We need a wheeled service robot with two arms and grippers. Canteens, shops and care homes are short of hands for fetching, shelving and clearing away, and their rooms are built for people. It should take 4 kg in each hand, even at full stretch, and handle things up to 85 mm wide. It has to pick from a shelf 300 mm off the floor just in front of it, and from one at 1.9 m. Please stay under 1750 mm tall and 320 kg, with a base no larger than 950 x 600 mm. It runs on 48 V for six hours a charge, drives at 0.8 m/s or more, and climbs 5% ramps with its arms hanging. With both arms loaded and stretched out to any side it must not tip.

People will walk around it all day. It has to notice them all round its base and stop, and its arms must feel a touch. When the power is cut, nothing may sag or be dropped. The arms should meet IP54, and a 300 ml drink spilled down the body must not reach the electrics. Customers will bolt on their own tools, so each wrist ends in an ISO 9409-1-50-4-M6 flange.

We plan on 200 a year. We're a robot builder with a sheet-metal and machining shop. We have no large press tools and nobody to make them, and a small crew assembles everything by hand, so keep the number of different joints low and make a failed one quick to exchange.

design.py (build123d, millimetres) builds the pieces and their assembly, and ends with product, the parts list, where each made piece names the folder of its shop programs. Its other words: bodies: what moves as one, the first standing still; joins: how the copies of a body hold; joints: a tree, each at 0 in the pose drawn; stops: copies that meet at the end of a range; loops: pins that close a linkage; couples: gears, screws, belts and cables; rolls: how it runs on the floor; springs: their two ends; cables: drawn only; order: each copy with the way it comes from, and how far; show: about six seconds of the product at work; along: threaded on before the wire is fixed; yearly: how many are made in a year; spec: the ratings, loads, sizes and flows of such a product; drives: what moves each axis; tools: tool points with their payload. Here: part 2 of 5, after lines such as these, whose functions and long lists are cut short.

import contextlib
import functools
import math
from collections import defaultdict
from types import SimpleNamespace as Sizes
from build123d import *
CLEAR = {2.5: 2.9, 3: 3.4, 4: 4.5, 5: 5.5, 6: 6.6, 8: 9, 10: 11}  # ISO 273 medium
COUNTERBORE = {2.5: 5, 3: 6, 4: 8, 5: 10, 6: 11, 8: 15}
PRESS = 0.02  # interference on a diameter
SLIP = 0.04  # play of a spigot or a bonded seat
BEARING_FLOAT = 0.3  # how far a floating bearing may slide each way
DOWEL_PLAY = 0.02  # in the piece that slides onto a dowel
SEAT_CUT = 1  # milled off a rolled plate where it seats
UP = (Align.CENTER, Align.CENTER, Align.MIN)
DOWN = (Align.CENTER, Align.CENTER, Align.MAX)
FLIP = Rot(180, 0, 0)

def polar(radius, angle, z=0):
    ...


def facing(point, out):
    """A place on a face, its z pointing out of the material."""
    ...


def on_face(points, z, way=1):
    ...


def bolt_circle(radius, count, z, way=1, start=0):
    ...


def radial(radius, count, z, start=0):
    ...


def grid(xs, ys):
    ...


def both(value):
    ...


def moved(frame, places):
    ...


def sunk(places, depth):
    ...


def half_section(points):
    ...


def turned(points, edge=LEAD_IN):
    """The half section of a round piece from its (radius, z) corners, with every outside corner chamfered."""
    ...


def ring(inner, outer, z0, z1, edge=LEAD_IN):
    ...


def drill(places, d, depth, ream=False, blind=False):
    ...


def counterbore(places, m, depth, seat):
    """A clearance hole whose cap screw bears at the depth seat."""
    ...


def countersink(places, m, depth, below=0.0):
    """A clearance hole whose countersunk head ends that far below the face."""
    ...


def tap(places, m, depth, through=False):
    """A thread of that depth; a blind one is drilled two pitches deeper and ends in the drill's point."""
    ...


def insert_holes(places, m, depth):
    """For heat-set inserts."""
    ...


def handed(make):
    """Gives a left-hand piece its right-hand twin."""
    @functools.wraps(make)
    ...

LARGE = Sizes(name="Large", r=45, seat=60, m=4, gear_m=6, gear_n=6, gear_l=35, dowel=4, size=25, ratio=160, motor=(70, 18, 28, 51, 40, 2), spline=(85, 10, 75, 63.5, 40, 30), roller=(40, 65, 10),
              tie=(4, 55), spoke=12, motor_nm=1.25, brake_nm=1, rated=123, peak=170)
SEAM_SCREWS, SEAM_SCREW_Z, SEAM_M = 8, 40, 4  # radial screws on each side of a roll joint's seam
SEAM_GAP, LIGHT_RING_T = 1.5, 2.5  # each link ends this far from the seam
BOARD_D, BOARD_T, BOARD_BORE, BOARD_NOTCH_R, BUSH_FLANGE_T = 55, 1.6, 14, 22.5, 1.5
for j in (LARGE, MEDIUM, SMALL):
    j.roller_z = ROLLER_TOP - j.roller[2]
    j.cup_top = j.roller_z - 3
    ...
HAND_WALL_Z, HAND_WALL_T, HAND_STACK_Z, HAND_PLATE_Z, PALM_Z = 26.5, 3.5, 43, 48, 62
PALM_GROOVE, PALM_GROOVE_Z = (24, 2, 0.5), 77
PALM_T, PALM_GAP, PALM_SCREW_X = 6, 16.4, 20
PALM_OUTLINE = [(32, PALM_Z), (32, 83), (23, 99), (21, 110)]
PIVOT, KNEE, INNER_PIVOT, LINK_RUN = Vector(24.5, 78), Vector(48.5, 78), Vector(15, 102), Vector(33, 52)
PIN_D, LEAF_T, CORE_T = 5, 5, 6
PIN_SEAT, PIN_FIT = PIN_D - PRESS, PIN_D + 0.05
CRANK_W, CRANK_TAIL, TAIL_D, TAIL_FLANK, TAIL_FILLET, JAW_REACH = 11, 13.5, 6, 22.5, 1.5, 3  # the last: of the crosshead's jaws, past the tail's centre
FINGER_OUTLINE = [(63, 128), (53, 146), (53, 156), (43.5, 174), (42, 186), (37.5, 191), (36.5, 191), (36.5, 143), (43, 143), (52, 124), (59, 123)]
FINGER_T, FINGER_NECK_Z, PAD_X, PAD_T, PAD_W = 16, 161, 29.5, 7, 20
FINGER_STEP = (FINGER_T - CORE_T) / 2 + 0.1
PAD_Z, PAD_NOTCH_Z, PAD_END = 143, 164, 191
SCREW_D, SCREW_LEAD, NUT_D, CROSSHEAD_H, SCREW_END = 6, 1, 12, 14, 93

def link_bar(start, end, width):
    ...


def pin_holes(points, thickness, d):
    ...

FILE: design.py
def make_palm_plate():
    with BuildPart() as plate:
        with BuildSketch() as outline:
            Polygon(*PALM_OUTLINE, *((-x, y) for x, y in reversed(PALM_OUTLINE)), align=None)
            fillet(outline.vertices().filter_by_position(Axis.Y, PALM_Z + 1, 200), 4)
            with Locations((0, 88)):
                SlotOverall(14, 4.8, mode=Mode.SUBTRACT)
        extrude(amount=PALM_T)
        with BuildSketch(Plane.XY.offset(PALM_T)):
            with Locations((0, PALM_GROOVE_Z)):
                SlotOverall(*PALM_GROOVE[:2])
        extrude(amount=-PALM_GROOVE[2], mode=Mode.SUBTRACT)
        pin_holes([Vector(side * p.X, p.Y) for p in (PIVOT, INNER_PIVOT) for side in both(1)], PALM_T, PIN_SEAT)
        tap([facing((x, PALM_Z, PALM_T / 2), (0, -1, 0)) for x in both(PALM_SCREW_X)], 3, 7)
    return plate.part


def make_crosshead():
    """The lead nut sits in its bore; its two jaws take the cranks' tails."""
    with BuildPart() as crosshead:
        with BuildSketch():
            Rectangle(2 * (PIVOT.X - CRANK_TAIL + JAW_REACH), CROSSHEAD_H)
            with Locations([(x, 0) for x in both(PIVOT.X - CRANK_TAIL + 6.6)]):
                RectangleRounded(20, TAIL_D + 0.1, 2, mode=Mode.SUBTRACT)
        extrude(amount=PALM_GAP - 0.4)
        drill([facing((0, CROSSHEAD_H / 2, PALM_GAP / 2 - 0.2), (0, 1, 0))], NUT_D, CROSSHEAD_H, ream=True)
    return crosshead.part


def make_crank():
    """Its tail is a wedge that runs out of the hub without a notch, and ends in a milled round."""
    tail, apex = (PIVOT - Vector(back, 0) for back in (CRANK_TAIL, CRANK_W / 2 / polar(1, TAIL_FLANK).Y))
    with BuildPart() as crank:
        with BuildSketch() as outline:
            link_bar(PIVOT, KNEE, CRANK_W)
            Polygon(*((p.X, p.Y) for p in (apex, *(PIVOT + polar(CRANK_W / 2, a) for a in both(90 + TAIL_FLANK)))), align=None)
            with Locations(tail):
                Circle(TAIL_D / 2)
            fillet(outline.vertices().sort_by_distance(tail + (TAIL_D / 2, 0))[:2], TAIL_FILLET)
        extrude(amount=CORE_T)
        pin_holes([PIVOT], CORE_T, PIN_FIT)
        pin_holes([KNEE], CORE_T, PIN_SEAT)
    return crank.part


def make_outer_link():
    """One leaf; two of them hold the crank and the finger between them."""
    with BuildPart() as leaf:
        with BuildSketch() as outline:
            link_bar(PIVOT, KNEE, 13)
            link_bar(KNEE, PIVOT + LINK_RUN, 11)
            fillet(outline.vertices().sort_by_distance(KNEE + (-5, 7))[0], 4)
        extrude(amount=LEAF_T)
        pin_holes([PIVOT], LEAF_T, PIN_FIT)
        pin_holes([KNEE, PIVOT + LINK_RUN], LEAF_T, PIN_SEAT)
    return leaf.part


def make_inner_link():
    with BuildPart() as leaf:
        with BuildSketch():
            link_bar(INNER_PIVOT, INNER_PIVOT + LINK_RUN, 9)
        extrude(amount=LEAF_T)
        pin_holes([INNER_PIVOT], LEAF_T, PIN_FIT)
        pin_holes([INNER_PIVOT + LINK_RUN], LEAF_T, PIN_SEAT)
    return leaf.part


def make_finger():
    """Its neck runs between the links' leaves."""
    with BuildPart() as finger:
        with BuildSketch() as outline:
            Polygon(*FINGER_OUTLINE, align=None)
            fillet(outline.vertices().filter_by_position(Axis.X, PAD_X + PAD_T + 2, 100), 3)
        extrude(amount=FINGER_T)
        with Locations([(0, FINGER_NECK_Z, z) for z in (FINGER_STEP / 2, FINGER_T - FINGER_STEP / 2)]):
            Box(200, 100, FINGER_STEP, align=(Align.CENTER, Align.MAX, Align.CENTER), mode=Mode.SUBTRACT)
        drill(on_face([tuple(p + LINK_RUN)[:2] for p in (PIVOT, INNER_PIVOT)], FINGER_T - FINGER_STEP), PIN_FIT, FINGER_T - 2 * FINGER_STEP, ream=True)
    return finger.part


def make_finger_pad():
    """Lies on its back, y along the finger; its heel is narrow enough to pass between the inner links."""
    half, heel = PAD_W / 2, CORE_T / 2 - 0.2
    with BuildPart() as pad:
        with BuildSketch() as outline:
            Polygon((heel, PAD_Z), (heel, FINGER_NECK_Z - 4), (half, FINGER_NECK_Z - 1), (half, PAD_END), (-half, PAD_END), (-half, FINGER_NECK_Z - 1), (-heel, FINGER_NECK_Z - 4), (-heel, PAD_Z), align=None)
            fillet(outline.vertices(), 2)
        extrude(amount=PAD_T, taper=1)
        with BuildSketch(Plane.YZ):
            with Locations((PAD_NOTCH_Z, PAD_T + 2)):
                Circle(4)
        extrude(amount=PAD_W, both=True, mode=Mode.SUBTRACT)
    return pad.part


# ---------------------------------------------------------------- waist actuator
# One kind turns the column and bows the torso. Its axis is z, the reducer's flange lies on z = 0, the output is toward +z.

REDUCER_D, REDUCER_FLANGE, REDUCER_PCD, REDUCER_BODY_D, REDUCER_BODY = 195, 16, 180, 160, 44  # hollow strain wave unit, size 45
REDUCER_OUT_D, REDUCER_OUT_Z, REDUCER_OUT_PCD, REDUCER_IN_D, REDUCER_IN_Z, REDUCER_IN_PCD, REDUCER_BORE = 134, 32, 100, 70, -53, 61, 52
WAIST_RATIO, WAIST_MOTOR, WAIST_STACK_Z, WAIST_REAR_Z, WAIST_R = 160, (115, 25, 38, 87, 72, 2.8), -62, -96, 68
WAIST_BRAKE_T, WAIST_ENCODER_T, WAIST_SHAFT_SEAT = 20, 8, 34
WAIST_END = WAIST_REAR_Z - WAIST_BRAKE_T - WAIST_ENCODER_T
MOUNT_T, MOUNT_BORE, MOUNT_SINK, REDUCER_PILOT = 12, 148, 6.5, 4  # the plate that a reducer is bolted under, and the spigot that centres it there
DOWEL_D, DOWEL_L = 6, 16  # two of them locate each part from the base's deck to the arms' feet
DIAMOND_PLAY, DIAMOND_LAND, DIAMOND_ANGLE, PIN_TIP = 0.05, 1, 60, (0.6, 1.5)  # a round and a diamond locating pin slide into each reducer's output
YAW_TUBE_D, YAW_TUBE_WALL, YAW_TUBE_FLANGE, WAIST_BORE = 48, 2, (76, 2.5), 50
WINDING_KEY, WINDING_HUB_L, WINDING_FLANGE = 10, 20, (54, 3)  # ISO 2936 hexagon key
FLANGE_ROOM, OUTPUT_THREAD = (0.4, 0.1), 18  # a flange's recess is so much wider and deeper
TRUNK, POWER, SIGNAL, THIN, CHARGE, GRIP_T = 8, 6, 4, 3, 5, 12  # cable diameters, and the thickness of a rubber grip
YAW_LEADS = [(0, -10, TRUNK), (0, 10, TRUNK), (-11, 0, POWER), (11, 0, POWER), (-9, 9, SIGNAL), (9, 9, SIGNAL)]
PITCH_LEADS = [(-10, -8, TRUNK), (10, -8, TRUNK), (-12, 10, SIGNAL), (12, 10, SIGNAL), (0, 16, THIN)]


def reducer_screws(z, way=1):
    return bolt_circle(REDUCER_PCD / 2, 12, z, way, 15)


def output_screws(z):
    return bolt_circle(REDUCER_OUT_PCD / 2, 12, z, 1, 15)


def output_dowels(z):
    return bolt_circle(REDUCER_OUT_PCD / 2, 2, z)


def dowel_seats(places):
    """Blind and reamed; a dowel goes half its length in."""
    drill(places, DOWEL_D, DOWEL_L / 2 + 1.5, ream=True, blind=True)


def dowel_holes(places, thickness):
    drill(places, DOWEL_D + DOWEL_PLAY, thickness, ream=True)


def make_locating_pin(diamond):
    """Its shank is pressed in flush with the plate, at z = 0. The diamond head's lands face across the line to the round pin, so it clocks the plate and leaves the holes' distance free."""
    shank, head, half = DOWEL_D / 2, (DOWEL_D - (DIAMOND_PLAY if diamond else DOWEL_PLAY)) / 2, DOWEL_L / 2
    with BuildPart() as pin:
        revolve(turned([(0, -half), (shank, -half), (shank, 0), (head, 0), (head, half - PIN_TIP[1]), (head - PIN_TIP[0], half), (0, half)]), Axis.Z)
        if diamond:
            slope = math.tan(math.radians(DIAMOND_ANGLE / 2))
            point = math.sqrt(head ** 2 - (DIAMOND_LAND / 2) ** 2) + DIAMOND_LAND / 2 / slope
            with BuildSketch():
                Circle(DOWEL_D)
                Polygon((point * slope, 0), (0, point), (-point * slope, 0), (0, -point), align=None, mode=Mode.SUBTRACT)
            extrude(amount=half, mode=Mode.SUBTRACT)
    return pin.part


def input_screws(z):
    return bolt_circle(REDUCER_IN_PCD / 2, 6, z, -1)


def waist_brake_screws(z):
    return bolt_circle(WAIST_R - 5, 4, z, -1, 45)


def make_waist_reducer_case():
    inner, out, pilot, top = REDUCER_IN_D / 2 + 0.1, REDUCER_OUT_D / 2 + 0.1, (MOUNT_BORE - SLIP) / 2, REDUCER_FLANGE + REDUCER_PILOT
    with BuildPart() as case:
        revolve(turned([(inner, -REDUCER_BODY), (REDUCER_BODY_D / 2, -REDUCER_BODY), (REDUCER_BODY_D / 2, 0), (REDUCER_D / 2, 0), (REDUCER_D / 2, REDUCER_FLANGE),
                        (pilot, REDUCER_FLANGE), (pilot, top), (out, top), (out, 0), (inner, 0)]), Axis.Z)
        drill(reducer_screws(REDUCER_FLANGE), CLEAR[6], REDUCER_FLANGE)
    return case.part


def make_waist_reducer_output():
    with BuildPart() as output:
        revolve(ring(REDUCER_IN_D / 2 + 0.1, REDUCER_OUT_D / 2, 0.1, REDUCER_OUT_Z), Axis.Z)
        tap(output_screws(REDUCER_OUT_Z), 8, OUTPUT_THREAD)
        dowel_seats(output_dowels(REDUCER_OUT_Z))
    return output.part


def make_waist_reducer_input():
    with BuildPart() as shaft:
        revolve(ring(REDUCER_BORE / 2, REDUCER_IN_D / 2, REDUCER_IN_Z, REDUCER_OUT_Z - 4), Axis.Z)
        tap(input_screws(REDUCER_IN_Z), 4, 8)
    return shaft.part


def make_waist_motor_housing():
    pilot, stator, windings = (REDUCER_BODY_D + SLIP) / 2, (WAIST_MOTOR[0] + SLIP) / 2, WAIST_MOTOR[0] / 2 - WAIST_MOTOR[5] + 0.6
    with BuildPart() as housing:
        revolve(turned([(pilot, 0), (REDUCER_D / 2, 0), (REDUCER_D / 2, -REDUCER_FLANGE), (pilot + 5, -REDUCER_FLANGE), (pilot + 5, -REDUCER_BODY - 8), (WAIST_R, -REDUCER_BODY - 8), (WAIST_R, WAIST_REAR_Z),
                        (stator, WAIST_REAR_Z), (stator, WAIST_STACK_Z), (windings, WAIST_STACK_Z), (windings, -REDUCER_BODY - 2), (pilot, -REDUCER_BODY - 2)]), Axis.Z)
        tap(reducer_screws(0), 6, REDUCER_FLANGE, through=True)
        tap(waist_brake_screws(WAIST_REAR_Z), 4, 9)
        drill(radial(WAIST_R, 1, WAIST_STACK_Z + 4), 6, WAIST_R - windings)  # the motor's leads
    return housing.part


def make_waist_rotor_shaft():
    bore, drum, pilot = WAIST_BORE / 2, (WAIST_MOTOR[4] - SLIP) / 2, (REDUCER_IN_D + SLIP) / 2
    recess, floor = (WINDING_FLANGE[0] + FLANGE_ROOM[0]) / 2, REDUCER_IN_Z - WINDING_FLANGE[1] - FLANGE_ROOM[1]
    with BuildPart() as shaft:
        revolve(turned([(bore, WAIST_END), (drum, WAIST_END), (drum, WAIST_STACK_Z + 2), (drum + 2, WAIST_STACK_Z + 2), (drum + 2, REDUCER_IN_Z + 3), (pilot, REDUCER_IN_Z + 3), (pilot, REDUCER_IN_Z),
                        (recess, REDUCER_IN_Z), (recess, floor), (bore, floor)]), Axis.Z)
        counterbore(input_screws(WAIST_END), 4, REDUCER_IN_Z - WAIST_END, REDUCER_IN_Z - WAIST_END - WAIST_SHAFT_SEAT)
    return shaft.part


def make_winding_hub():
    """Pressed into the pitch drive's rotor. Without power, a long hexagon key winds the torso up against the closed brake: 12 N m, and nine turns for 20 degrees."""
    seat, (flange, t), key = (WAIST_BORE + 3 * PRESS) / 2, WINDING_FLANGE, WINDING_KEY / 2
    with BuildPart() as hub:
        revolve(turned([(key, -WINDING_HUB_L), (seat, -WINDING_HUB_L), (seat, -t), (flange / 2, -t), (flange / 2, 0), (key + 8, 0), (key, -8)]), Axis.Z)
        with BuildSketch():
            RegularPolygon(key + 0.05, 6, major_radius=False)
        extrude(amount=-WINDING_HUB_L, mode=Mode.SUBTRACT)
    return hub.part


def make_waist_brake_body():
    bore, room = WAIST_MOTOR[4] / 2 + 5, 55.3
    with BuildPart() as brake:
        revolve(turned([(bore, 0), (WAIST_R, 0), (WAIST_R, -WAIST_BRAKE_T), (bore, -WAIST_BRAKE_T), (bore, -7.2), (room, -7.2), (room, -3.8), (bore, -3.8)]), Axis.Z)
        drill(waist_brake_screws(-WAIST_BRAKE_T), CLEAR[4], WAIST_BRAKE_T)
    return brake.part


def make_waist_brake_disc():
    bore = WAIST_MOTOR[4] / 2
    with BuildPart() as disc:
        revolve(turned([(bore, -1), (bore + 4.5, -1), (bore + 4.5, -4), (55, -4), (55, -7), (bore + 4.5, -7), (bore + 4.5, -16), (bore, -16)]), Axis.Z)
    return disc.part


def make_waist_encoder_head():
    with BuildPart() as head:
        revolve(ring(WAIST_MOTOR[4] / 2 + 8.5, WAIST_R, -WAIST_ENCODER_T, 0), Axis.Z)
        drill(waist_brake_screws(-WAIST_ENCODER_T), CLEAR[4], WAIST_ENCODER_T)
    return head.part


def make_cable_grip(bore, leads):
    """A slit rubber insert that holds each lead where it leaves a waist joint; its slits are left out"""
    with BuildPart() as grip:
        with BuildSketch():
            Circle((bore - SLIP) / 2)
            for x, y, d in leads:
                with Locations((x, y)):
                    Circle(d / 2, mode=Mode.SUBTRACT)
        extrude(amount=GRIP_T)
    return grip.part


def make_yaw_tube():
    """Turns with the column and keeps the trunk cable off the rotor. It is pressed into the foot plate up to its flange, under which the reducer's output lies; its end runs true within 0.1."""
    outer, bore, seat, flange = YAW_TUBE_D / 2, YAW_TUBE_D / 2 - YAW_TUBE_WALL, YAW_TUBE_D / 2 + 1.5 * PRESS, YAW_TUBE_FLANGE[0] / 2
    end, low, top = WAIST_END - 2, REDUCER_OUT_Z + FLANGE_ROOM[1], REDUCER_OUT_Z - SEAT_CUT + FOOT_PLATE_T
    high = low + YAW_TUBE_FLANGE[1]
    with BuildPart() as tube:
        revolve(turned([(bore, end), (outer, end), (outer, low), (flange, low), (flange, high), (seat, high), (seat, top), (bore, top)]), Axis.Z)
    return tube.part


# ---------------------------------------------------------------- column

DECK_Z = 464  # underside of the base's deck
COLUMN_LOW, COLUMN_TOP, COLUMN_W, COLUMN_DEPTH, COLUMN_FOOT_D = 484, 879, 380, 248, 424
SHELL_GAP = 0.3  # between a trimmed rim and the seam's middle
FACET_H, FACET_RUN, SHELL_T, TOP_DRAFT, SIDE_DRAFT = 17, 17, 3.4, 1.5, 0.025  # the column's top and sides draw toward front and rear
COLUMN_EDGE, SERVICE_Z, SERVICE_D, SERVICE_SCREW_R, SERVICE_BACK = 4.5, 832, 89, 36, 106
SIDE_SCREW_Z, SIDE_SCREW_Y, STANDOFF_D, STANDOFF_L = 711, 30, 12, 35.3
FOOT_PLATE_T, PLATE_W, PLATE_DEPTH, HEAD_TOP = 15, 310, 190, 870
CHANNEL_X, CHANNEL_W, CHANNEL_FLANGE, CHANNEL_T = 150, 160, 50, 4
FOOT_PLATE_Z = DECK_Z + REDUCER_OUT_Z - REDUCER_FLANGE - SEAT_CUT
SEAT_MARGIN = 5  # a reducer's milled seat is so much wider than its flange
CHANNEL_Z = FOOT_PLATE_Z + FOOT_PLATE_T
CHANNEL_L = HEAD_TOP - MOUNT_T - CHANNEL_Z
PITCH_Z, BLOCK_W, BLOCK_R, BLOCK_SKIN = 992, 246, 104, 2
BLOCK_OPENING, GAP_STRIP_H = (BLOCK_W + 6, 2 * BLOCK_R + 3, 4.5), 8  # the first is the hole in the column's top: width, depth and corner
UPRIGHT_SCREWS, UPRIGHT_DOWELS, UPRIGHT_X = (-60, -20, 20, 60), both(78), (BLOCK_W - MOUNT_T) / 2
LAND_Z, LAND_W, PLATE_CLAMPS = HEAD_TOP - 1, 20, grid(both(85), both(78))  # the uprights' lands are milled after welding; the last hold head and foot plate on the mill
PITCH_BEARING = (80, 100, 10)  # 61816; its outer ring floats between a lip and three screw heads, so the reducer alone locates the torso

# bought boxes: width, height and depth of each, and its mass in grams
CASES = {"Servo drive": (76, 120, 32, 350), "Converter": (98, 160, 38, 650), "Safety controller": (90, 120, 60, 450),
         "Contactor": (60, 60, 60, 430), "Power distributor": (90, 60, 60, 620), "Fuse holder": (36, 80, 30, 160), "Computer": (130, 190, 55, 2200),
         "Charge relay": (60, 80, 50, 480), "Brake chopper": (60, 80, 40, 420), "Branch fuses": (36, 80, 30, 140)}
CASE_EAR, CASE_EAR_T, COLUMN_CASE_Z = 8, 2, 640


def case_screws(name, centre=(0, 0)):
    return [(centre[0], centre[1] + y) for y in both(CASES[name][1] / 2 + CASE_EAR)]


def make_case(name):
    """A bought electrical unit on two ears, with its two terminal strips."""
    width, height, depth, _ = CASES[name]
    with BuildPart() as case:
        with BuildSketch():
            RectangleRounded(width, height + 4 * CASE_EAR, 4)
        extrude(amount=CASE_EAR_T)
        Box(width, height, depth - 8, align=UP)
        with Locations((0, 0, depth - 8)):
            with GridLocations(1, height - 14, 1, 2):
                Box(width - 8, 12, 8, align=UP)
            with GridLocations(10, 1, int(width / 10), 1):
                Box(2, height - 36, 6, align=UP)
        drill(on_face(case_screws(name), CASE_EAR_T), CLEAR[4], CASE_EAR_T)
    return case.part


def column_skin(angle, z):
    """Round at the foot, it draws in to a rounded oblong."""
    flare = lambda run: math.exp((COLUMN_LOW - z) / run)
    a, b = (size / 2 + (COLUMN_FOOT_D - size) / 2 * flare(run) for size, run in ((COLUMN_W, 42), (COLUMN_DEPTH, 54)))
    p, n = polar(1, angle), 4 - 2 * flare(105)
    p /= (abs(p.X) ** n + abs(p.Y) ** n) ** (1 / n)
    return Vector(p.X * (a + SIDE_DRAFT * b * p.Y), b * p.Y, z)


def under_column_skin(angle, z, wall):
    """The point at that height which lies one wall under the skin."""
    level = z
    for _ in range(5 if wall else 1):
        here = column_skin(angle, level)
        point = here - (column_skin(angle + 0.01, level) - here).cross(column_skin(angle, level + 0.01) - here).normalized() * wall
        level += z - point.Z
    return Vector(point.X, point.Y, z)


def column_section(z, wall):
    points = [under_column_skin(angle, z, wall) for angle in range(165, 376, 5)]
    return Wire([Edge.make_spline(points, parameters=list(range(len(points)))), Edge.make_line(points[-1], points[0])])


def facet():
    """The flat that breaks the column's top front edge."""
    return Plane((0, -COLUMN_DEPTH / 2, COLUMN_TOP - FACET_H), (1, 0, 0), (0, -FACET_H, FACET_RUN))


@functools.cache
def column_body(wall):
    """The front half, carried on a little past its foot."""
    low, high = COLUMN_LOW - 6, COLUMN_TOP + 5
    with BuildPart(mode=Mode.PRIVATE) as body:
        add(Solid.make_loft([column_section(low + (high - low) * (0.3 * u + 0.7 * u * u), wall) for u in (i / 18 for i in range(19))]))
        split(bisect_by=Plane.XZ)
        split(bisect_by=Plane((0, 0, COLUMN_TOP), (1, 0, 0), (0, -math.tan(math.radians(TOP_DRAFT)), 1)).offset(-wall), keep=Keep.BOTTOM)
        split(bisect_by=facet().offset(-wall), keep=Keep.BOTTOM)
        fillet([e for e in body.edges() if e.center().Z > COLUMN_TOP - 2 * FACET_H and e.center().Y < -1], COLUMN_EDGE - wall)
    return body.part


def side_screws():
    return [facing((side * (COLUMN_W / 2 - 0.2 - SIDE_DRAFT * SIDE_SCREW_Y), -SIDE_SCREW_Y, SIDE_SCREW_Z), (side, 0, 0)) for side in both(1)]


def service_screws():
    rise = SERVICE_Z + SERVICE_SCREW_R - COLUMN_TOP + FACET_H
    return [facing((0, rise * FACET_RUN / FACET_H - COLUMN_DEPTH / 2, SERVICE_Z + SERVICE_SCREW_R), facet().z_dir), facing((0, -COLUMN_DEPTH / 2 - 0.3, SERVICE_Z - SERVICE_SCREW_R), (0, -1, 0))]


def service_opening(gap):
    with BuildSketch(Plane.XZ, mode=Mode.PRIVATE) as opening:
        with Locations((0, SERVICE_Z)):
            Circle(SERVICE_D / 2 - gap)
            with Locations((0, SERVICE_SCREW_R + 4.5 - gap)):
                Rectangle(SERVICE_D, SERVICE_D, align=(Align.CENTER, Align.MIN), mode=Mode.SUBTRACT)
    return opening.sketch


def make_column_shell(front):
    with BuildPart() as shell:
        add(column_body(0))
        add(column_body(SHELL_T), mode=Mode.SUBTRACT)
        split(bisect_by=Plane.XY.offset(COLUMN_LOW))
        split(bisect_by=Plane.XZ.offset(SHELL_GAP))
        with BuildSketch(Plane.XY.offset(HEAD_TOP)):
            RectangleRounded(*BLOCK_OPENING)
        extrude(amount=FACET_H, mode=Mode.SUBTRACT)
        if front:
            extrude(service_opening(0), amount=COLUMN_DEPTH, mode=Mode.SUBTRACT)
        countersink(side_screws(), 4, SHELL_T + 0.3, 0.1)
    return shell.part


def make_service_cover():
    with BuildPart() as cover:
        extrude(service_opening(0.4), amount=COLUMN_DEPTH)
        add(column_body(0), mode=Mode.INTERSECT)
        add(column_body(SHELL_T), mode=Mode.SUBTRACT)
        countersink(service_screws(), 3, SHELL_T, 0.1)
    return cover.part


def make_service_frame():
    """Bonded behind the opening"""
    with BuildPart() as frame:
        with BuildSketch(Plane.XZ.offset(SERVICE_BACK)):
            with Locations((0, SERVICE_Z)):
                Circle(SERVICE_D / 2 + 8)
                Circle(SERVICE_SCREW_R - 12, mode=Mode.SUBTRACT)
        extrude(amount=30)
        add(column_body(SHELL_T), mode=Mode.INTERSECT)
        insert_holes(sunk(service_screws(), SHELL_T), 3, 6)
    return frame.part


def make_column_foot_plate():
    """The reducer's seat, the yaw tube's bore and the holes are cut from below in one set-up, after welding."""
    with BuildPart() as plate:
        with BuildSketch():
            RectangleRounded(PLATE_W, PLATE_DEPTH, 15)
            Circle(YAW_TUBE_D / 2, mode=Mode.SUBTRACT)
        extrude(amount=FOOT_PLATE_T)
        drill(on_face(PLATE_CLAMPS, FOOT_PLATE_T), CLEAR[8], FOOT_PLATE_T)
        Cylinder((REDUCER_OUT_D + SEAT_MARGIN) / 2, SEAT_CUT, align=UP, mode=Mode.SUBTRACT)
        Cylinder((YAW_TUBE_FLANGE[0] + FLANGE_ROOM[0]) / 2, SEAT_CUT + YAW_TUBE_FLANGE[1] + FLANGE_ROOM[1], align=UP, mode=Mode.SUBTRACT)
        drill(moved(FLIP, output_screws(-SEAT_CUT)), CLEAR[8], FOOT_PLATE_T - SEAT_CUT)
        drill(moved(FLIP, output_dowels(-SEAT_CUT)), DOWEL_D, FOOT_PLATE_T - SEAT_CUT, ream=True)
    return plate.part


def upright_screws(z, way):
    return on_face(grid(both(UPRIGHT_X), UPRIGHT_SCREWS), z, way)


def make_column_head_plate():
    land = MOUNT_T + LAND_Z - HEAD_TOP
    with BuildPart() as plate:
        with BuildSketch():
            RectangleRounded(PLATE_W, PLATE_DEPTH, 15)
            RectangleRounded(180, 120, 20, mode=Mode.SUBTRACT)
            with Locations(PLATE_CLAMPS):
                Circle(4.5, mode=Mode.SUBTRACT)
        extrude(amount=MOUNT_T)
        with Locations([(x, 0, land) for x in both(UPRIGHT_X)]):
            Box(LAND_W, PLATE_DEPTH, MOUNT_T, align=UP, mode=Mode.SUBTRACT)
        drill(upright_screws(land, 1), CLEAR[6], land)
        dowel_holes(on_face(grid(both(UPRIGHT_X), UPRIGHT_DOWELS), land), land)
    return plate.part


def channel_section(width, depth, radius, t):
    """A bent U that stands on its back, y = 0, with its legs toward +y; radius is the outer one."""
    with BuildSketch(mode=Mode.PRIVATE) as section:
        for inset, mode in ((0, Mode.ADD), (t, Mode.SUBTRACT)):
            with Locations((0, inset)):
                RectangleRounded(width - 2 * inset, 2 * depth + 2 * radius, radius - inset, align=(Align.CENTER, Align.MIN), mode=mode)
        Rectangle(width, depth, align=(Align.CENTER, Align.MIN), mode=Mode.INTERSECT)
    return section.sketch


def make_column_channel():
    with BuildPart() as channel:
        extrude(channel_section(CHANNEL_W, CHANNEL_FLANGE, 2 * CHANNEL_T, CHANNEL_T), amount=CHANNEL_L)
        tap([facing((0, 0, z), (0, -1, 0)) for name in ("Computer", "Servo drive") for _, z in case_screws(name, (0, COLUMN_CASE_Z - CHANNEL_Z))], 4, CHANNEL_T, through=True)
    return channel.part


def make_shell_standoff():
    with BuildPart() as standoff:
        revolve(ring(0, STANDOFF_D / 2, 0, STANDOFF_L), Axis.Z)
        tap(on_face([(0, 0)], STANDOFF_L), 4, 11)
    return standoff.part


def block_screws(radius, z):
    return [facing((side * radius, HEAD_TOP + 4.5 - PITCH_Z, z), (side, 0, 0)) for side in both(1)]


def keeper_screws():
    return bolt_circle(PITCH_BEARING[1] / 2 + 4, 3, MOUNT_T, 1, 90)


def make_upright(driven):
    """A side of the centre block, drawn about the pitch axis: one carries the reducer, the other a ball bearing. Seat and foot are cut in one set-up."""
    r, foot = BLOCK_R - BLOCK_SKIN, LAND_Z - PITCH_Z
    with BuildPart() as upright:
        with BuildSketch():
            Circle(r)
            Rectangle(2 * r, -foot, align=(Align.CENTER, Align.MAX))
            Circle(MOUNT_BORE / 2 if driven else PITCH_BEARING[1] / 2 - 3, mode=Mode.SUBTRACT)
        extrude(amount=MOUNT_T)
        if driven:
            counterbore(reducer_screws(MOUNT_T), 6, MOUNT_T, MOUNT_SINK)
        else:
            with Locations((0, 0, MOUNT_T)):
                Cylinder(PITCH_BEARING[1] / 2, PITCH_BEARING[2] + 2 * BEARING_FLOAT, align=DOWN, mode=Mode.SUBTRACT)
            tap(keeper_screws(), 5, MOUNT_T, through=True)
        tap([facing((x, foot, MOUNT_T / 2), (0, -1, 0)) for x in UPRIGHT_SCREWS], 6, 16)
        dowel_seats([facing((x, foot, MOUNT_T / 2), (0, -1, 0)) for x in UPRIGHT_DOWELS])
        tap(block_screws(r, MOUNT_T / 2), 3, 7)
    return upright.part


def block_cover_screws():
    return [place for z in both(UPRIGHT_X) for place in block_screws(BLOCK_R, z)]


def make_block_cover():
    """The round-topped skin between the torso's cheeks, drawn about the pitch axis."""
    with BuildPart() as cover:
        with BuildSketch():
            for r, mode in ((BLOCK_R, Mode.ADD), (BLOCK_R - BLOCK_SKIN, Mode.SUBTRACT)):
                Circle(r, mode=mode)
                Rectangle(2 * r, PITCH_Z - HEAD_TOP, align=(Align.CENTER, Align.MAX), mode=mode)
        extrude(amount=BLOCK_W / 2, both=True)
        countersink(block_cover_screws(), 3, BLOCK_SKIN)
    return cover.part


def make_gap_strip():
    """Fills the gap between the centre block and the column's top, so that a spill runs on down the column into the gutter. It hides the block cover's screws, so it is peeled off and renewed when the pitch drive is exchanged. Drawn as it lies, squeezed."""
    width, depth, corner = BLOCK_OPENING
    with BuildPart() as strip:
        with BuildSketch():
            RectangleRounded(width - SLIP, depth - SLIP, corner)
            Rectangle(BLOCK_W + SLIP, 2 * BLOCK_R + SLIP, mode=Mode.SUBTRACT)
        extrude(amount=GAP_STRIP_H)
    return strip.part


# ---------------------------------------------------------------- torso

TORSO_W, TORSO_TOP, TORSO_DEPTH, TORSO_CROWN, TORSO_CORNER, TORSO_EDGE = 381, 1411, 111, 800, 44, 40
CHEEK_LOW, CHEEK_R, CHEEK_DRAW, SHELL_EDGE = 883, 116, 3, 7
WINDOW_W, WINDOW_TOP, WINDOW_Y, WINDOW_CORNER = 254, 1101, 86, 10.5
LINER_T, LINER_W, LINER_LOW, SENSING_EDGE = 2.5, 12, 965, (243, 10)  # the grey frame in the window; its top bar is a sensing edge
EDGE_LEAD_X, EDGE_LEAD_HOLE, KEY_HOLE = 14, 5, 16  # the last lets the winding key in, on the pitch axis
COLLAR_Z, COLLAR_D, COLLAR_X, COLLAR_BORE = 1269, 140, 195, 114
BADGE_Z, BADGE_D, BADGE_T, GRILLE_D, GRILLE_T, GRILLE_PITCH = 1240, 82, 5, 73, 3.5, 4.5
CHEEK_PAD_X, CHEEK_PAD_W, CHEEK_PAD_TOP, CHEEK_PAD_T, GLUE_LINE, PAD_RELIEF = 155, 35, 940, 2.2, 0.08, 0.8
CHEEK_X, CHEEK_T, CHEEK_PLATE_R, CHEEK_SCREW_Y, CHEEK_DOWEL_Y, TRUNNION_D, TRUNNION_BORE, TRUNNION_FLANGE = 127, 20, 80, 70, 50, 84, 64, 8
TORSO_DECK_Z, TORSO_DECK_T, TOP_PLATE_Z, TOP_PLATE = 1110, 15, 1368, (330, 180, 12)
SHOULDER_X, SHOULDER_T, SHOULDER_FRONT, BACK_Y, BACK_T = 36, 12, -94, 72, 8
SHOULDER_Y, SHOULDER_Z, SHOULDER_SLANT, SHOULDER_LEAN = -37.5, 1239.5, 17, 52  # A1 points out, up and back, so that its foot stays in the torso
FOOT_R, FOOT_L, FOOT_PCD = 52, 92, 88
SHOULDER_LOW = TORSO_DECK_Z + TORSO_DECK_T
EDGE_SCREWS_Y, BACK_SCREWS_Z, CABLE_GATE, CABLE_GATE_D = (-64, -6, 52), (1150, 1246, 1342), (24, 1165), 36
LUG_X, LUG_Y, LUG_SEAT, POST_X, POST_Z, POST_D, POST_SEAT = 148, 78, 8, 90, 1150, 14, 6
STOP_Z, STOP_HOLE = 1290, 22.3  # emergency stop in the back
HOOP_X, HOOP_Z, HOOP_D, HOOP_WALL, HOOP_CORNER, HOOP_SCREW_Z, HOOP_COLLAR = 146, 1557.5, 16, 1.5, 45, 1445, 8
CAMERA_Z, CAMERA_HOUSING, CAMERA_FRONT, CAMERA_BACK, CAMERA_WINDOW = 1562, (118, 46), 44, 14, (84, 15)
CAMERA_BEAD = (2, 1)  # round the window: width and height
CAMERA_COLLAR = (21, 124)  # where the hoop enters the housing: diameter, and length over both
CAMERA, CAMERA_LOCK_X = (90, 25, 25), 51  # one screw goes through the hoop and fixes the camera's aim
TOP_PLATE_TOP = TOP_PLATE_Z + TOP_PLATE[2]


@functools.cache
def torso_body(wall):
    """The front half: a crowned slab with round cheeks, a bevelled window and a collar for each arm."""
    with BuildPart(mode=Mode.PRIVATE) as body:
        with BuildSketch(Plane.XZ):
            with Locations((0, TORSO_TOP - wall)):
                Rectangle(TORSO_W - 2 * wall, 600, align=(Align.CENTER, Align.MAX))
        extrude(amount=130, taper=2)
        with Locations((0, TORSO_CROWN - TORSO_DEPTH, 700)):
            Cylinder(TORSO_CROWN - wall, 900, align=UP, mode=Mode.INTERSECT, rotation=(0, 0, 90))
        fillet([e for e in body.edges() if e.length > 500 and e.center().Y < -50], TORSO_CORNER - wall)
        fillet([e for e in body.faces().sort_by(Axis.Z)[-1].edges() if e.center().Y < -1], TORSO_EDGE - wall)
        with BuildSketch(Plane.YZ):
            with Locations((CHEEK_DRAW - CHEEK_R + wall, CHEEK_LOW + wall)):
                RectangleRounded(3 * CHEEK_R, 800, CHEEK_R - wall, align=(Align.MIN, Align.MIN))
        extrude(amount=200, both=True, mode=Mode.INTERSECT)
        fillet([e for e in body.faces().sort_by_distance((0, -80, CHEEK_LOW + 30))[0].edges() if e.center().Y < -1], SHELL_EDGE - wall)
        for y, grow in ((WINDOW_Y - wall, 0), (WINDOW_Y + 28 - wall, 1)):
            with BuildSketch(Plane.XZ.offset(y)):
                with Locations((0, WINDOW_TOP + 17 * grow + 0.55 * wall)):
                    RectangleRounded(WINDOW_W + 100 * grow + 0.55 * wall, 400, WINDOW_CORNER + 36 * grow, align=(Align.CENTER, Align.MAX))
        loft(mode=Mode.SUBTRACT)
        collar = half_section([(0, COLLAR_X + 2 - wall), (COLLAR_D / 2 - 7 - 0.4 * wall, COLLAR_X - wall), (COLLAR_D / 2 + 15 - 1.4 * wall, COLLAR_X - 22), (0, COLLAR_X - 22)])
        collar = collar.fillet_2d(2 * SHELL_EDGE - wall, [collar.vertices().sort_by(Axis.Z)[-2]])
        for side in both(1):
            add(Solid.revolve(collar, 180, Axis.Z).moved(Location(Plane((0, 0, COLLAR_Z), (0, 0, side), (side, 0, 0)))))
    return body.part


def post_screws():
    return [facing((x, POST_X ** 2 / (2 * TORSO_CROWN) - TORSO_DEPTH, POST_Z), (0, -1, 0)) for x in both(POST_X)]


def make_torso_shell(front):
    with BuildPart() as shell:
        add(torso_body(0))
        add(torso_body(SHELL_T), mode=Mode.SUBTRACT)
        split(bisect_by=Plane.XZ.offset(SHELL_GAP))
        with BuildSketch(Plane.XZ):
            with Locations((0, WINDOW_TOP - 1)):
                RectangleRounded(WINDOW_W - 2, 400, WINDOW_CORNER, align=(Align.CENTER, Align.MAX))
            with Locations((0, BADGE_Z if front else STOP_Z)):
                Circle((BADGE_D + 0.3 if front else STOP_HOLE) / 2)
        extrude(amount=200, both=True, mode=Mode.SUBTRACT)
        with BuildSketch(Plane.YZ):
            with Locations((0, COLLAR_Z)):
                Circle(COLLAR_BORE / 2)
        extrude(amount=TORSO_W, both=True, mode=Mode.SUBTRACT)
        drill(on_face(grid(both(HOOP_X), [0]), TORSO_TOP), HOOP_D + 2, 10)
        drill(on_face(grid(both(LUG_X), [-LUG_Y]), TORSO_TOP), COUNTERBORE[4], 20)
        side = 1 if front else -1
        drill([facing((side * TORSO_W / 2, 0, PITCH_Z), (side, 0, 0))], KEY_HOLE, SHELL_T + 1)
        if not front:
            drill(post_screws(), COUNTERBORE[5], SHELL_T + 1)
    return shell.part


def make_key_plug():
    """A blind grommet."""
    neck, back = (KEY_HOLE - SLIP) / 2, -SHELL_T - 0.4
    with BuildPart() as plug:
        revolve(turned([(0, 1), (neck + 1, 1), (neck + 2, 0), (neck, 0), (neck, back), (neck + 0.7, back), (neck - 1, back - 2), (neck - 2, back - 2), (neck - 2, -1), (0, -1)], 0), Axis.Z)
    return plug.part


def make_window_liner():
    """Lines the deck and both cheeks round the centre block; its back lies on y = 0."""
    with BuildPart() as liner:
        extrude(channel_section(2 * CHEEK_X, TORSO_DECK_Z - LINER_LOW, 2 * LINER_T, LINER_T), amount=LINER_W)
        drill([facing((EDGE_LEAD_X, 0, LINER_W / 2), (0, -1, 0))], EDGE_LEAD_HOLE, LINER_T)
    return liner.part


def make_sensing_edge():
    """Drawn as it lies in the liner. Through the whole bow it stands nearer the centre block than the window's edge does, so a hand there meets it first."""
    length, height = SENSING_EDGE
    with BuildPart() as edge:
        with Locations((0, LINER_T, 0)):
            Box(length, height, LINER_W, align=(Align.CENTER, Align.MIN, Align.MIN))
        fillet(edge.edges().filter_by(Axis.X).group_by(Axis.Y)[-1], 3)
    return edge.part


@handed
def make_shell_lug():
    """Bonded in a top corner of the shell, and screwed down on the top plate"""
    with BuildPart() as lug:
        with Locations((LUG_X, -LUG_Y - 3, TOP_PLATE_TOP)):
            Box(22, 30, 40, align=UP)
        add(torso_body(SHELL_T), mode=Mode.INTERSECT)
        counterbore(on_face([(LUG_X, -LUG_Y)], TORSO_TOP), 4, TORSO_TOP - TOP_PLATE_TOP, TORSO_TOP - TOP_PLATE_TOP - LUG_SEAT)
    return lug.part


def make_shell_post(front):
    """Its foot is bonded to the shell's crown; it ends on the back plate"""
    end = BACK_Y if front else -BACK_Y - BACK_T
    with BuildPart() as post:
        with BuildSketch(Plane.XZ.offset(-end)):
            with Locations((POST_X, POST_Z)):
                Circle(POST_D / 2)
        extrude(amount=TORSO_DEPTH + end)
        with BuildSketch(Plane.XZ.offset(TORSO_DEPTH - 16)):
            with Locations((POST_X, POST_Z)):
                Circle(POST_D + 2)
        extrude(amount=16)
        with Locations((0, TORSO_CROWN - TORSO_DEPTH, POST_Z)):
            Cylinder(TORSO_CROWN - SHELL_T, 100, mode=Mode.INTERSECT)
        if front:
            insert_holes([facing((POST_X, end, POST_Z), (0, 1, 0))], 5, 14)
        else:
            counterbore(post_screws()[1:], 5, TORSO_DEPTH + end, POST_SEAT)
    return post.part


@handed
def make_cheek_pad():
    """The dark oval under each cheek."""
    with BuildPart() as pad:
        with BuildSketch(Plane.XZ.offset(30)):
            with Locations((CHEEK_PAD_X, CHEEK_PAD_TOP)):
                RectangleRounded(CHEEK_PAD_W, 100, CHEEK_PAD_W / 2 - 2, align=(Align.CENTER, Align.MAX))
        extrude(amount=100)
        add(torso_body(-CHEEK_PAD_T), mode=Mode.INTERSECT)
        add(torso_body(-GLUE_LINE), mode=Mode.SUBTRACT)
        add(split(torso_body(-PAD_RELIEF), Plane.XY.offset(CHEEK_PAD_TOP - 20), mode=Mode.PRIVATE), mode=Mode.SUBTRACT)  # clear of the formed shell's crease
    return pad.part


def grille_holes():
    rows = range(-9, 10)
    points = [(GRILLE_PITCH * (i + k % 2 / 2), GRILLE_PITCH * k * math.sin(math.radians(60))) for i in rows for k in rows]
    return [p for p in points if math.hypot(*p) < BADGE_D / 2 - 8]


def make_badge():
    """The loudspeaker's grille."""
    with BuildPart() as badge:
        revolve(ring(0, BADGE_D / 2, 0, BADGE_T), Axis.Z)
        with Locations((0, 0, GRILLE_T)):
            Cylinder(GRILLE_D / 2, BADGE_T, align=UP, mode=Mode.SUBTRACT)
        drill(on_face(grille_holes(), GRILLE_T), 2.5, GRILLE_T)
    return badge.part


def make_loudspeaker():
    with BuildPart() as speaker:
        revolve(turned([(0, -8), (12, -8), (34, 0), (38, 0), (38, -3), (33, -3), (18, -12), (18, -21), (0, -21)], 0), Axis.Z)
    return speaker.part


def trunnion_screws(z):
    return bolt_circle(TRUNNION_D / 2 + 8, 6, z)


def make_cheek_plate(driven):
    """Drawn about the pitch axis, its outer face up. Its top edge is milled in one set-up with the holes that locate it."""
    top = TORSO_DECK_Z - PITCH_Z
    with BuildPart() as cheek:
        with BuildSketch():
            Circle(CHEEK_PLATE_R)
            Rectangle(2 * CHEEK_PLATE_R, top, align=(Align.CENTER, Align.MIN))
            Circle(REDUCER_BORE / 2 if driven else TRUNNION_D / 2, mode=Mode.SUBTRACT)
        extrude(amount=CHEEK_T)
        if driven:
            counterbore(output_screws(CHEEK_T), 8, CHEEK_T, 9)
            drill(output_dowels(CHEEK_T), DOWEL_D, CHEEK_T, ream=True)
            dowel_seats([facing((x, top, CHEEK_T / 2), (0, 1, 0)) for x in both(CHEEK_DOWEL_Y)])
        else:
            tap(trunnion_screws(CHEEK_T), 6, 14)
        tap([facing((x, top, CHEEK_T / 2), (0, 1, 0)) for x in both(CHEEK_SCREW_Y)], 8, 18)
    return cheek.part


def make_trunnion():
    """Hollow, for the trunk cable; z = 0 is the cheek's outer face."""
    journal, pilot, shoulder = (PITCH_BEARING[0] + PRESS) / 2, (TRUNNION_D - SLIP) / 2, BLOCK_W / 2 - BEARING_FLOAT - CHEEK_X - CHEEK_T
    with BuildPart() as trunnion:
        revolve(turned([(TRUNNION_BORE / 2, shoulder - PITCH_BEARING[2]), (journal, shoulder - PITCH_BEARING[2]), (journal, shoulder), (pilot, shoulder), (pilot, 0), (pilot + 15, 0), (pilot + 15, TRUNNION_FLANGE), (TRUNNION_BORE / 2, TRUNNION_FLANGE)]), Axis.Z)
        drill(trunnion_screws(TRUNNION_FLANGE), CLEAR[6], TRUNNION_FLANGE)
    return trunnion.part


def cheek_screws(z):
    return on_face(grid(both(CHEEK_X + CHEEK_T / 2), both(CHEEK_SCREW_Y)), z)


def cheek_dowels(z):
    return on_face(grid([CHEEK_X + CHEEK_T / 2], both(CHEEK_DOWEL_Y)), z)


def shoulder_edge_screws(z, way):
    return on_face(grid(both(SHOULDER_X - SHOULDER_T / 2), EDGE_SCREWS_Y), z, way)


def make_torso_deck():
    with BuildPart() as deck:
        with BuildSketch():
            RectangleRounded(2 * (CHEEK_X + CHEEK_T), 2 * CHEEK_PLATE_R, 5)
        extrude(amount=TORSO_DECK_T)
        drill(cheek_screws(TORSO_DECK_T), CLEAR[8], TORSO_DECK_T)
        dowel_holes(cheek_dowels(TORSO_DECK_T), TORSO_DECK_T)
        counterbore(shoulder_edge_screws(0, -1), 6, TORSO_DECK_T, MOUNT_SINK)
        drill(on_face([(EDGE_LEAD_X, LINER_W / 2 - CHEEK_PLATE_R)], TORSO_DECK_T), EDGE_LEAD_HOLE, TORSO_DECK_T)
    return deck.part


def foot_frame(side):
    """A1's seam, z pointing out along the arm, x in the plane of the foot's slant."""
    return Pos(side * SHOULDER_X, SHOULDER_Y, SHOULDER_Z) * Rot(-SHOULDER_LEAN, 0, 90 - 90 * side) * Rot(0, 90 - SHOULDER_SLANT, 0) * Pos(0, 0, FOOT_L)


def shoulder_frame(side):
    return foot_frame(side) * Rot(0, 0, 225 * side)


def foot_base():
    return Pos(0, 0, -FOOT_L) * Rot(0, SHOULDER_SLANT, 0)


def foot_screws(count=8, start=22.5):
    return moved(foot_base() * Pos(-2.5, 0, 0), bolt_circle(FOOT_PCD / 2, count, 0, -1, start))


def foot_dowels():
    return foot_screws(2, 90)


def make_arm_foot():
    """A sleeve for A1's motor, cut off at the shoulder's slant"""
    low = -FOOT_L - 17
    with BuildPart() as foot:
        revolve(turned([(LARGE.r, -SEAM_GAP), (FOOT_R, -SEAM_GAP), (FOOT_R, low), (LARGE.rim_r, low), (LARGE.rim_r, -LARGE.seat), (LARGE.r, -LARGE.seat)]), Axis.Z)
        split(bisect_by=Plane(foot_base()))
        tap(foot_screws(), 6, 14.5)
        dowel_seats(foot_dowels())
        countersink(radial(FOOT_R, SEAM_SCREWS, -SEAM_SCREW_Z), SEAM_M, FOOT_R - LARGE.r, 0.4)
    return foot.part


def make_shoulder_plate():
    """Drawn as it stands: its x is the robot's y, its y the height."""
    with BuildPart() as plate:
        with BuildSketch():
            Polygon((SHOULDER_FRONT, SHOULDER_LOW), (BACK_Y, SHOULDER_LOW), (BACK_Y, TOP_PLATE_Z), (SHOULDER_FRONT, TOP_PLATE_Z), align=None)
            with Locations((SHOULDER_Y, SHOULDER_Z)):
                Circle(BOARD_D / 2 + 5, mode=Mode.SUBTRACT)
            with Locations(CABLE_GATE):
                Circle(CABLE_GATE_D / 2, mode=Mode.SUBTRACT)
        extrude(amount=SHOULDER_T)
        under_foot = lambda places: on_face([tuple(place.position)[1:] for place in moved(foot_frame(1), places)], SHOULDER_T)
        drill(under_foot(foot_screws()), CLEAR[6], SHOULDER_T)
        dowel_holes(under_foot(foot_dowels()), SHOULDER_T)
        edges = [((y, z), (0, way, 0)) for y in EDGE_SCREWS_Y for z, way in ((SHOULDER_LOW, -1), (TOP_PLATE_Z, 1))] + [((BACK_Y, z), (1, 0, 0)) for z in BACK_SCREWS_Z]
        tap([facing((*point, SHOULDER_T / 2), way) for point, way in edges], 6, 15)
    return plate.part


def back_screws(z):
    return on_face(grid(both(SHOULDER_X - SHOULDER_T / 2), BACK_SCREWS_Z), z)


def make_back_plate():
    with BuildPart() as plate:
        with BuildSketch():
            with Locations((0, SHOULDER_LOW)):
                Rectangle(2 * (POST_X + 30), TOP_PLATE_Z - SHOULDER_LOW, align=(Align.CENTER, Align.MIN))
            with Locations((0, STOP_Z)):
                RectangleRounded(44, 70, 8, mode=Mode.SUBTRACT)
            with Locations([(x, COLLAR_Z) for x in both(POST_X - 10)]):
                RectangleRounded(50, 150, 20, mode=Mode.SUBTRACT)
        extrude(amount=BACK_T)
        drill(back_screws(BACK_T), CLEAR[6], BACK_T)
        drill(on_face(grid(both(POST_X), [POST_Z]), BACK_T), CLEAR[5], BACK_T)
    return plate.part


def lug_screws(z):
    return on_face(grid(both(LUG_X), both(LUG_Y)), z)


def make_top_plate():
    width, depth, t = TOP_PLATE
    with BuildPart() as plate:
        with BuildSketch():
            RectangleRounded(width, depth, 25)
            with GridLocations(180, 1, 2, 1):
                RectangleRounded(70, 120, 20, mode=Mode.SUBTRACT)
        extrude(amount=t)
        drill(shoulder_edge_screws(t, 1), CLEAR[6], t)
        drill(on_face(grid(both(HOOP_X), [0]), t), HOOP_D, t, ream=True)
        tap(lug_screws(t), 4, t, through=True)
    return plate.part


def make_hoop_post():
    """Pressed into the top plate."""
    spigot, pin, top = HOOP_D / 2 + PRESS, HOOP_D / 2 - HOOP_WALL - 0.1, HOOP_SCREW_Z + 8 - TOP_PLATE_TOP
    with BuildPart() as post:
        revolve(turned([(3.5, -TOP_PLATE[2]), (spigot, -TOP_PLATE[2]), (spigot, 0), (spigot + 3, 0), (spigot + 3, HOOP_COLLAR), (pin, HOOP_COLLAR), (pin, top), (3.5, top)]), Axis.Z)
        tap(radial(pin, 1, top - 8, -90), 3, pin - 3.5, through=True)
    return post.part


def hoop_screws():
    return [facing((x, -HOOP_D / 2, HOOP_SCREW_Z), (0, -1, 0)) for x in both(HOOP_X)]


def make_hoop():
    low = TOP_PLATE_TOP + HOOP_COLLAR
    with BuildPart() as hoop:
        with BuildLine(Plane.XZ):
            FilletPolyline((-HOOP_X, low), (-HOOP_X, HOOP_Z), (HOOP_X, HOOP_Z), (HOOP_X, low), radius=HOOP_CORNER)
        with BuildSketch(Plane.XY.offset(low)):
            with Locations((-HOOP_X, 0)):
                Circle(HOOP_D / 2)
                Circle(HOOP_D / 2 - HOOP_WALL, mode=Mode.SUBTRACT)
        sweep()
        drill(hoop_screws(), CLEAR[3], HOOP_WALL)
        drill([facing((CAMERA_LOCK_X, -HOOP_D / 2, HOOP_Z), (0, -1, 0))], CLEAR[3], HOOP_D)
        drill([facing((-3, -HOOP_D / 2, HOOP_Z), (0, -1, 0))], 10, HOOP_WALL + 3)  # the camera's lead
    return hoop.part


def camera_screws(z, way):
    return on_face(grid(both(34), both(CAMERA[1] / 2 + 5)), z, way)


def camera_lock(z, way):
    return on_face([(-way * CAMERA_LOCK_X, HOOP_Z - CAMERA_Z)], z, way)


def make_camera_housing(front):
    """Two halves that close round the hoop; each lies on its parting face, z = 0."""
    depth = CAMERA_FRONT if front else CAMERA_BACK
    with BuildPart() as housing:
        with BuildSketch(Plane.XY.offset(0.2)):
            SlotOverall(*CAMERA_HOUSING)
        extrude(amount=depth - 0.2)
        fillet(housing.edges().group_by(Axis.Z)[-1], 5)
        with Locations((0, HOOP_Z - CAMERA_Z, 0)):
            Cylinder(CAMERA_COLLAR[0] / 2, CAMERA_COLLAR[1], rotation=(0, 90, 0))
            Cylinder(HOOP_D / 2, 200, rotation=(0, 90, 0), mode=Mode.SUBTRACT)
        split(bisect_by=Plane.XY.offset(0.2))
        if front:
            with BuildSketch():
                SlotOverall(CAMERA[0] + 0.4, CAMERA[1] + 0.4)
            extrude(amount=depth - 2, mode=Mode.SUBTRACT)
            with BuildSketch(Plane.XY.offset(depth)):
                SlotOverall(*(size + 2 * CAMERA_BEAD[0] for size in CAMERA_WINDOW))
            extrude(amount=CAMERA_BEAD[1])
            with BuildSketch():
                SlotOverall(*CAMERA_WINDOW)
            extrude(amount=depth + CAMERA_BEAD[1], mode=Mode.SUBTRACT)
            insert_holes(camera_screws(0.2, -1) + camera_lock(HOOP_D / 2, -1), 3, 8)
        else:
            counterbore(camera_screws(depth, 1), 3, depth, depth - 7)
            counterbore(camera_lock(depth, 1), 3, depth, 3)
    return housing.part


def make_depth_camera():
    with BuildPart() as camera:
        with BuildSketch():
            SlotOverall(*CAMERA[:2])
        extrude(amount=CAMERA[2])
        with BuildSketch(Plane.XY.offset(CAMERA[2])):
            SlotOverall(*(size - 1 for size in CAMERA_WINDOW))
        extrude(amount=1.5)
    return camera.part


def make_stop_button():
    """Its collar bears on the panel at z = 0."""
    with BuildPart() as button:
        revolve(turned([(0, -13), (11, -13), (11, 0), (14.75, 0), (14.75, 11), (9, 11), (9, 20), (20, 20), (20, 30), (15, 36), (0, 39)]), Axis.Z)
    return button.part


def make_stop_contacts():
    """Fixing ring and two contact blocks; the ring bears on the panel's back at z = 0."""
    with BuildPart() as contacts:
        revolve(turned([(0, -11), (11, -11), (11, 0), (14.5, 0), (14.5, -14), (0, -14)]), Axis.Z)
        with Locations((0, 0, -14)):
            Box(20, 37, 30, align=DOWN)
    return contacts.part


# ---------------------------------------------------------------- base
# Its pieces are drawn about the drive axle, at their height above the floor; the front and rear ends share theirs.

BASE_W, BASE_L, BASE_CORNER, BASE_Y = 510, 790, 45, -30
RIM_D, RIM_WALL, RIM_Z, RIM_PROUD = 14, 2, 49, 5
RIM_X, RIM_Y, RIM_CORNER = (size + RIM_PROUD - RIM_D / 2 for size in (BASE_W / 2, BASE_L / 2, BASE_CORNER))
BAND_GAP = 0.3  # each half of skirt and light strip ends this far from the seam
BAND_DEPTH = BASE_L / 2 - BAND_GAP
SKIRT_Z, SKIRT_TOP, SKIRT_T, LIGHT_H, LIGHT_T, LED_TAPE = 56, 343, 3, 15, 10, (10, 1.5)
SLOT_Z, SLOT_H, SLOT_END, SHELF_T = 189, 29, 145, 3  # the slot runs back along the sides, so each scanner sees 258 degrees
SLOT_WALL_L, SLOT_WALL_T = 105, 4
COWL_Z, COWL_TOP, COWL_FRONT_R, COWL_REAR_R, COWL_EDGE, COWL_DRAFT, COWL_HOLE = SKIRT_TOP + LIGHT_H + SHELL_GAP, 494, 115, 90, 36, 2, 434
DOCK_FRAME, DOCK_PLATE, DOCK_PROUD, DOCK_PLATE_T = (203, 77), (172, 61), 6, 2
DOCK_SLOT, DOCK_SLOTS_Z, DOCK_SCREWS, DOCK_RECESS = (90, 9), (75, 102), grid(both(75.5), (71, 105)), 12
BAR_H, BAR_T, BAR_SCREWS_X, BAR_STUD_X, DOCK_LEAD_X, DOCK_WALL = 10, 15, both(35), -18, 18, 4  # the contact bars, and the holder's wall behind them

BAR_BACK, RING_TERMINAL = DOCK_RECESS + BAR_T, (23, 9.5, 1.7, 5.5)  # for 6 mm2 and M5: length, palm and barrel
CASTOR_X, CASTOR_Y, CASTOR_H, CASTOR_WHEEL, CASTOR_TRAIL, CASTOR_PLATE, CASTOR_HOLES, CASTOR_ROOM = 178, 317, 100, (75, 37), 24, (67, 77, 3), (51.5, 61.5), 72
FLOOR_Z, FLOOR_T, FRAME_T, FRAME_X, FRAME_Y, GUSSET_T, GUSSET_END = 42, 12, 10, 165, 220, 10, 360
FLOOR_TOP, MOTOR_BAY = FLOOR_Z + FLOOR_T, 98  # the wheel motors drop into the bay between the two floor plates
TABS_Z, TAB_L, TAB_PLAY = (90, 365), 40, 0.3  # the side frames' tabs go through the bulkheads, and hold the box square for welding
SKIRT_SCREWS_Z, COWL_SCREW_Z, SHELF_SCREWS = (85, 170, 240, 320), 385, grid(both(CASTOR_X), (-240, -275))
SHELF_DOWEL, SHELF_DOWEL_Y, SHELF_LIFT = (4, 10), -258, 4  # each scanner lifts off two dowels with its shelves, and comes back to the same place
BATTERY, TRAY_Z, TRAY_T = (300, 436, 128), 155, 4
BATTERY_SCREWS, BATTERY_EAR, BATTERY_PLUG_Z = grid(both(115), [143]) + grid(both(175), [245]), (24, 3), 262  # on its rear end
CONTROLLER, CONTROLLER_Z = (300, 150, 130), 367
CONTROLLER_SCREWS = grid(both(CONTROLLER[0] / 2 + 10), both(CONTROLLER[1] / 2 - 15))
LIDAR_Y, LIDAR_BODY, LIDAR_HEAD_D, LIDAR_SCREWS = 355, (70, 70, 55), 36, grid(both(27), both(27))
WHEEL_D, WHEEL_W, WHEEL_WEB, WHEEL_PCD, GEAR_SQUARE, GEAR_L, GEAR_PILOT, GEAR_OUT = 200, 50, 10, 42, 80, 159, 64, 21
AXLE_Z, GEAR_SCREWS = WHEEL_D / 2, grid(both(32.5), both(32.5))
ROCKER_T, ROCKER_ARM, ROCKER_BUSH, ROCKER_END_PLAY, PIVOT_HEAD_T = 12, 150, (20, 25, 25), 0.4, 4
ROCKER_DROOP, ROCKER_BUMP = 5, 4  # 13 mm down and 10 up at the wheel; the foot or the crest of a 5% slope takes 8
# The springs leave 1990 N of the 2750 N on the castors, which bears 354 N m; a twist beam between the rockers adds 60 N m as the castors' tyres give.
# Both arms straight out to the side with their loads, at a full bow, ask 351 N m. On a 5% slope the wheels need 190 N of grip, and have 370 N at its foot.
SPRING_Y, SPRING_D, SPRING_WIRE, SPRING_L, SPRING_FREE, SPRING_COILS, TONGUE = 122, 36, 3.2, 75, 134, 11, (24, 12)  # 162 N as fitted; under the wheel 380 N, and 260 N at full droop
SPRING_ROOM = SPRING_D + 8
BEAM_Y, BEAM_Z, BEAM_T, BEAM_W, BEAM_END, BEAM_L = -104, AXLE_Z + 26, 8, 40, (60, 28), 364  # it passes 80 N from wheel to wheel for each mm between them
BEAM_SCREWS_Y, BEAM_WINDOW, BEAM_TWIST = [BEAM_Y + y for y in both(20)], (BEAM_END[0] + 10, 28), 2  # 2 degrees are 5 mm at a wheel, and 80 MPa
LAND_END = BEAM_Y + BEAM_END[0] / 2 + 8
GATE_Z, GATE_D, LOW_GATE, LOW_GATE_D, GATES_Y = DECK_Z - 40, 40, (FRAME_Y - 33, TRAY_Z - 22), 26, (-100, 130)  # cable holes
BRACKET_SCREWS = [(y, AXLE_Z + SPRING_L + 18) for y in (156, 176)]
DECK_SCREWS_X, DECK_SCREWS_Y, DECK_CLAMPS = both(90), (-170, -60, 60, 170), grid(both(130), (-200, 150))  # the last hold it on the mill
DECK_TOP, DECK_OVERHANG, DECK_REBATE = DECK_Z - SEAT_CUT + MOUNT_T, 8, 20
GUTTER_R, GUTTER_W, GUTTER_H, GUTTER_T, GUTTER_DRAFT = 209, 38, 11, 2.2, 5  # under the gap round the column
DRAIN_R, DRAIN_HOLE, DRAIN_COLLAR, HOSE, HOSE_END = 212, 10, 2, (8, 12), (230, 128)  # the gutter drains through the floor
SIDE_CASES = {1: [("Servo drive", (-150, 330)), ("Servo drive", (-55, 330)), ("Converter", (45, 345)), ("Brake chopper", (168, 345)), ("Branch fuses", (114, 330))],
              -1: [("Servo drive", (-150, 330)), ("Safety controller", (-55, 330)), ("Contactor", (35, 290)), ("Power distributor", (45, 395)), ("Fuse holder", (114, 330)), ("Charge relay", (168, 345))]}
PANEL_GATE_X = FRAME_X + 45
FAN, FAN_Z, FAN_SCREWS, PANEL_X, PANEL_Z = (80, 25), 280, grid(both(35.75), both(35.75)), (180, 110, -110, -180), 280  # rear skirt: stop button, charge socket, release button, key switch


def make_rim_half():
    with BuildPart() as rim:
        with BuildLine(Plane.XY.offset(RIM_Z)):
            FilletPolyline((-RIM_X, 0), (-RIM_X, -RIM_Y), (RIM_X, -RIM_Y), (RIM_X, 0), radius=RIM_CORNER)
        with BuildSketch(Plane.XZ):
            with Locations((-RIM_X, RIM_Z)):
                Circle(RIM_D / 2)
                Circle(RIM_D / 2 - RIM_WALL, mode=Mode.SUBTRACT)
        sweep()
    return rim.part


def make_floor_plate():
    """One end of the floor, cut away for the castors' sweep and the drive wheels."""
    inset = 2 * (RIM_D - RIM_PROUD)
    with BuildPart() as plate:
        with BuildSketch():
            with Locations((0, -MOTOR_BAY / 2)):
                Rectangle(BASE_W - inset, (BASE_L - inset - MOTOR_BAY) / 2, align=(Align.CENTER, Align.MAX))
            with GridLocations(2 * (CASTOR_X + 100 - CASTOR_ROOM), 2 * (CASTOR_Y + 100 - CASTOR_ROOM), 2, 2):
                RectangleRounded(200, 200, CASTOR_ROOM - 10, mode=Mode.SUBTRACT)
            with GridLocations(2 * (FRAME_X + 100), 1, 2, 1):
                RectangleRounded(200, WHEEL_D + 24, 10, mode=Mode.SUBTRACT)
            with Locations((-HOSE_END[0], -HOSE_END[1])):
                Circle(HOSE[1] / 2 + 0.25, mode=Mode.SUBTRACT)
        extrude(amount=FLOOR_T)
    return plate.part
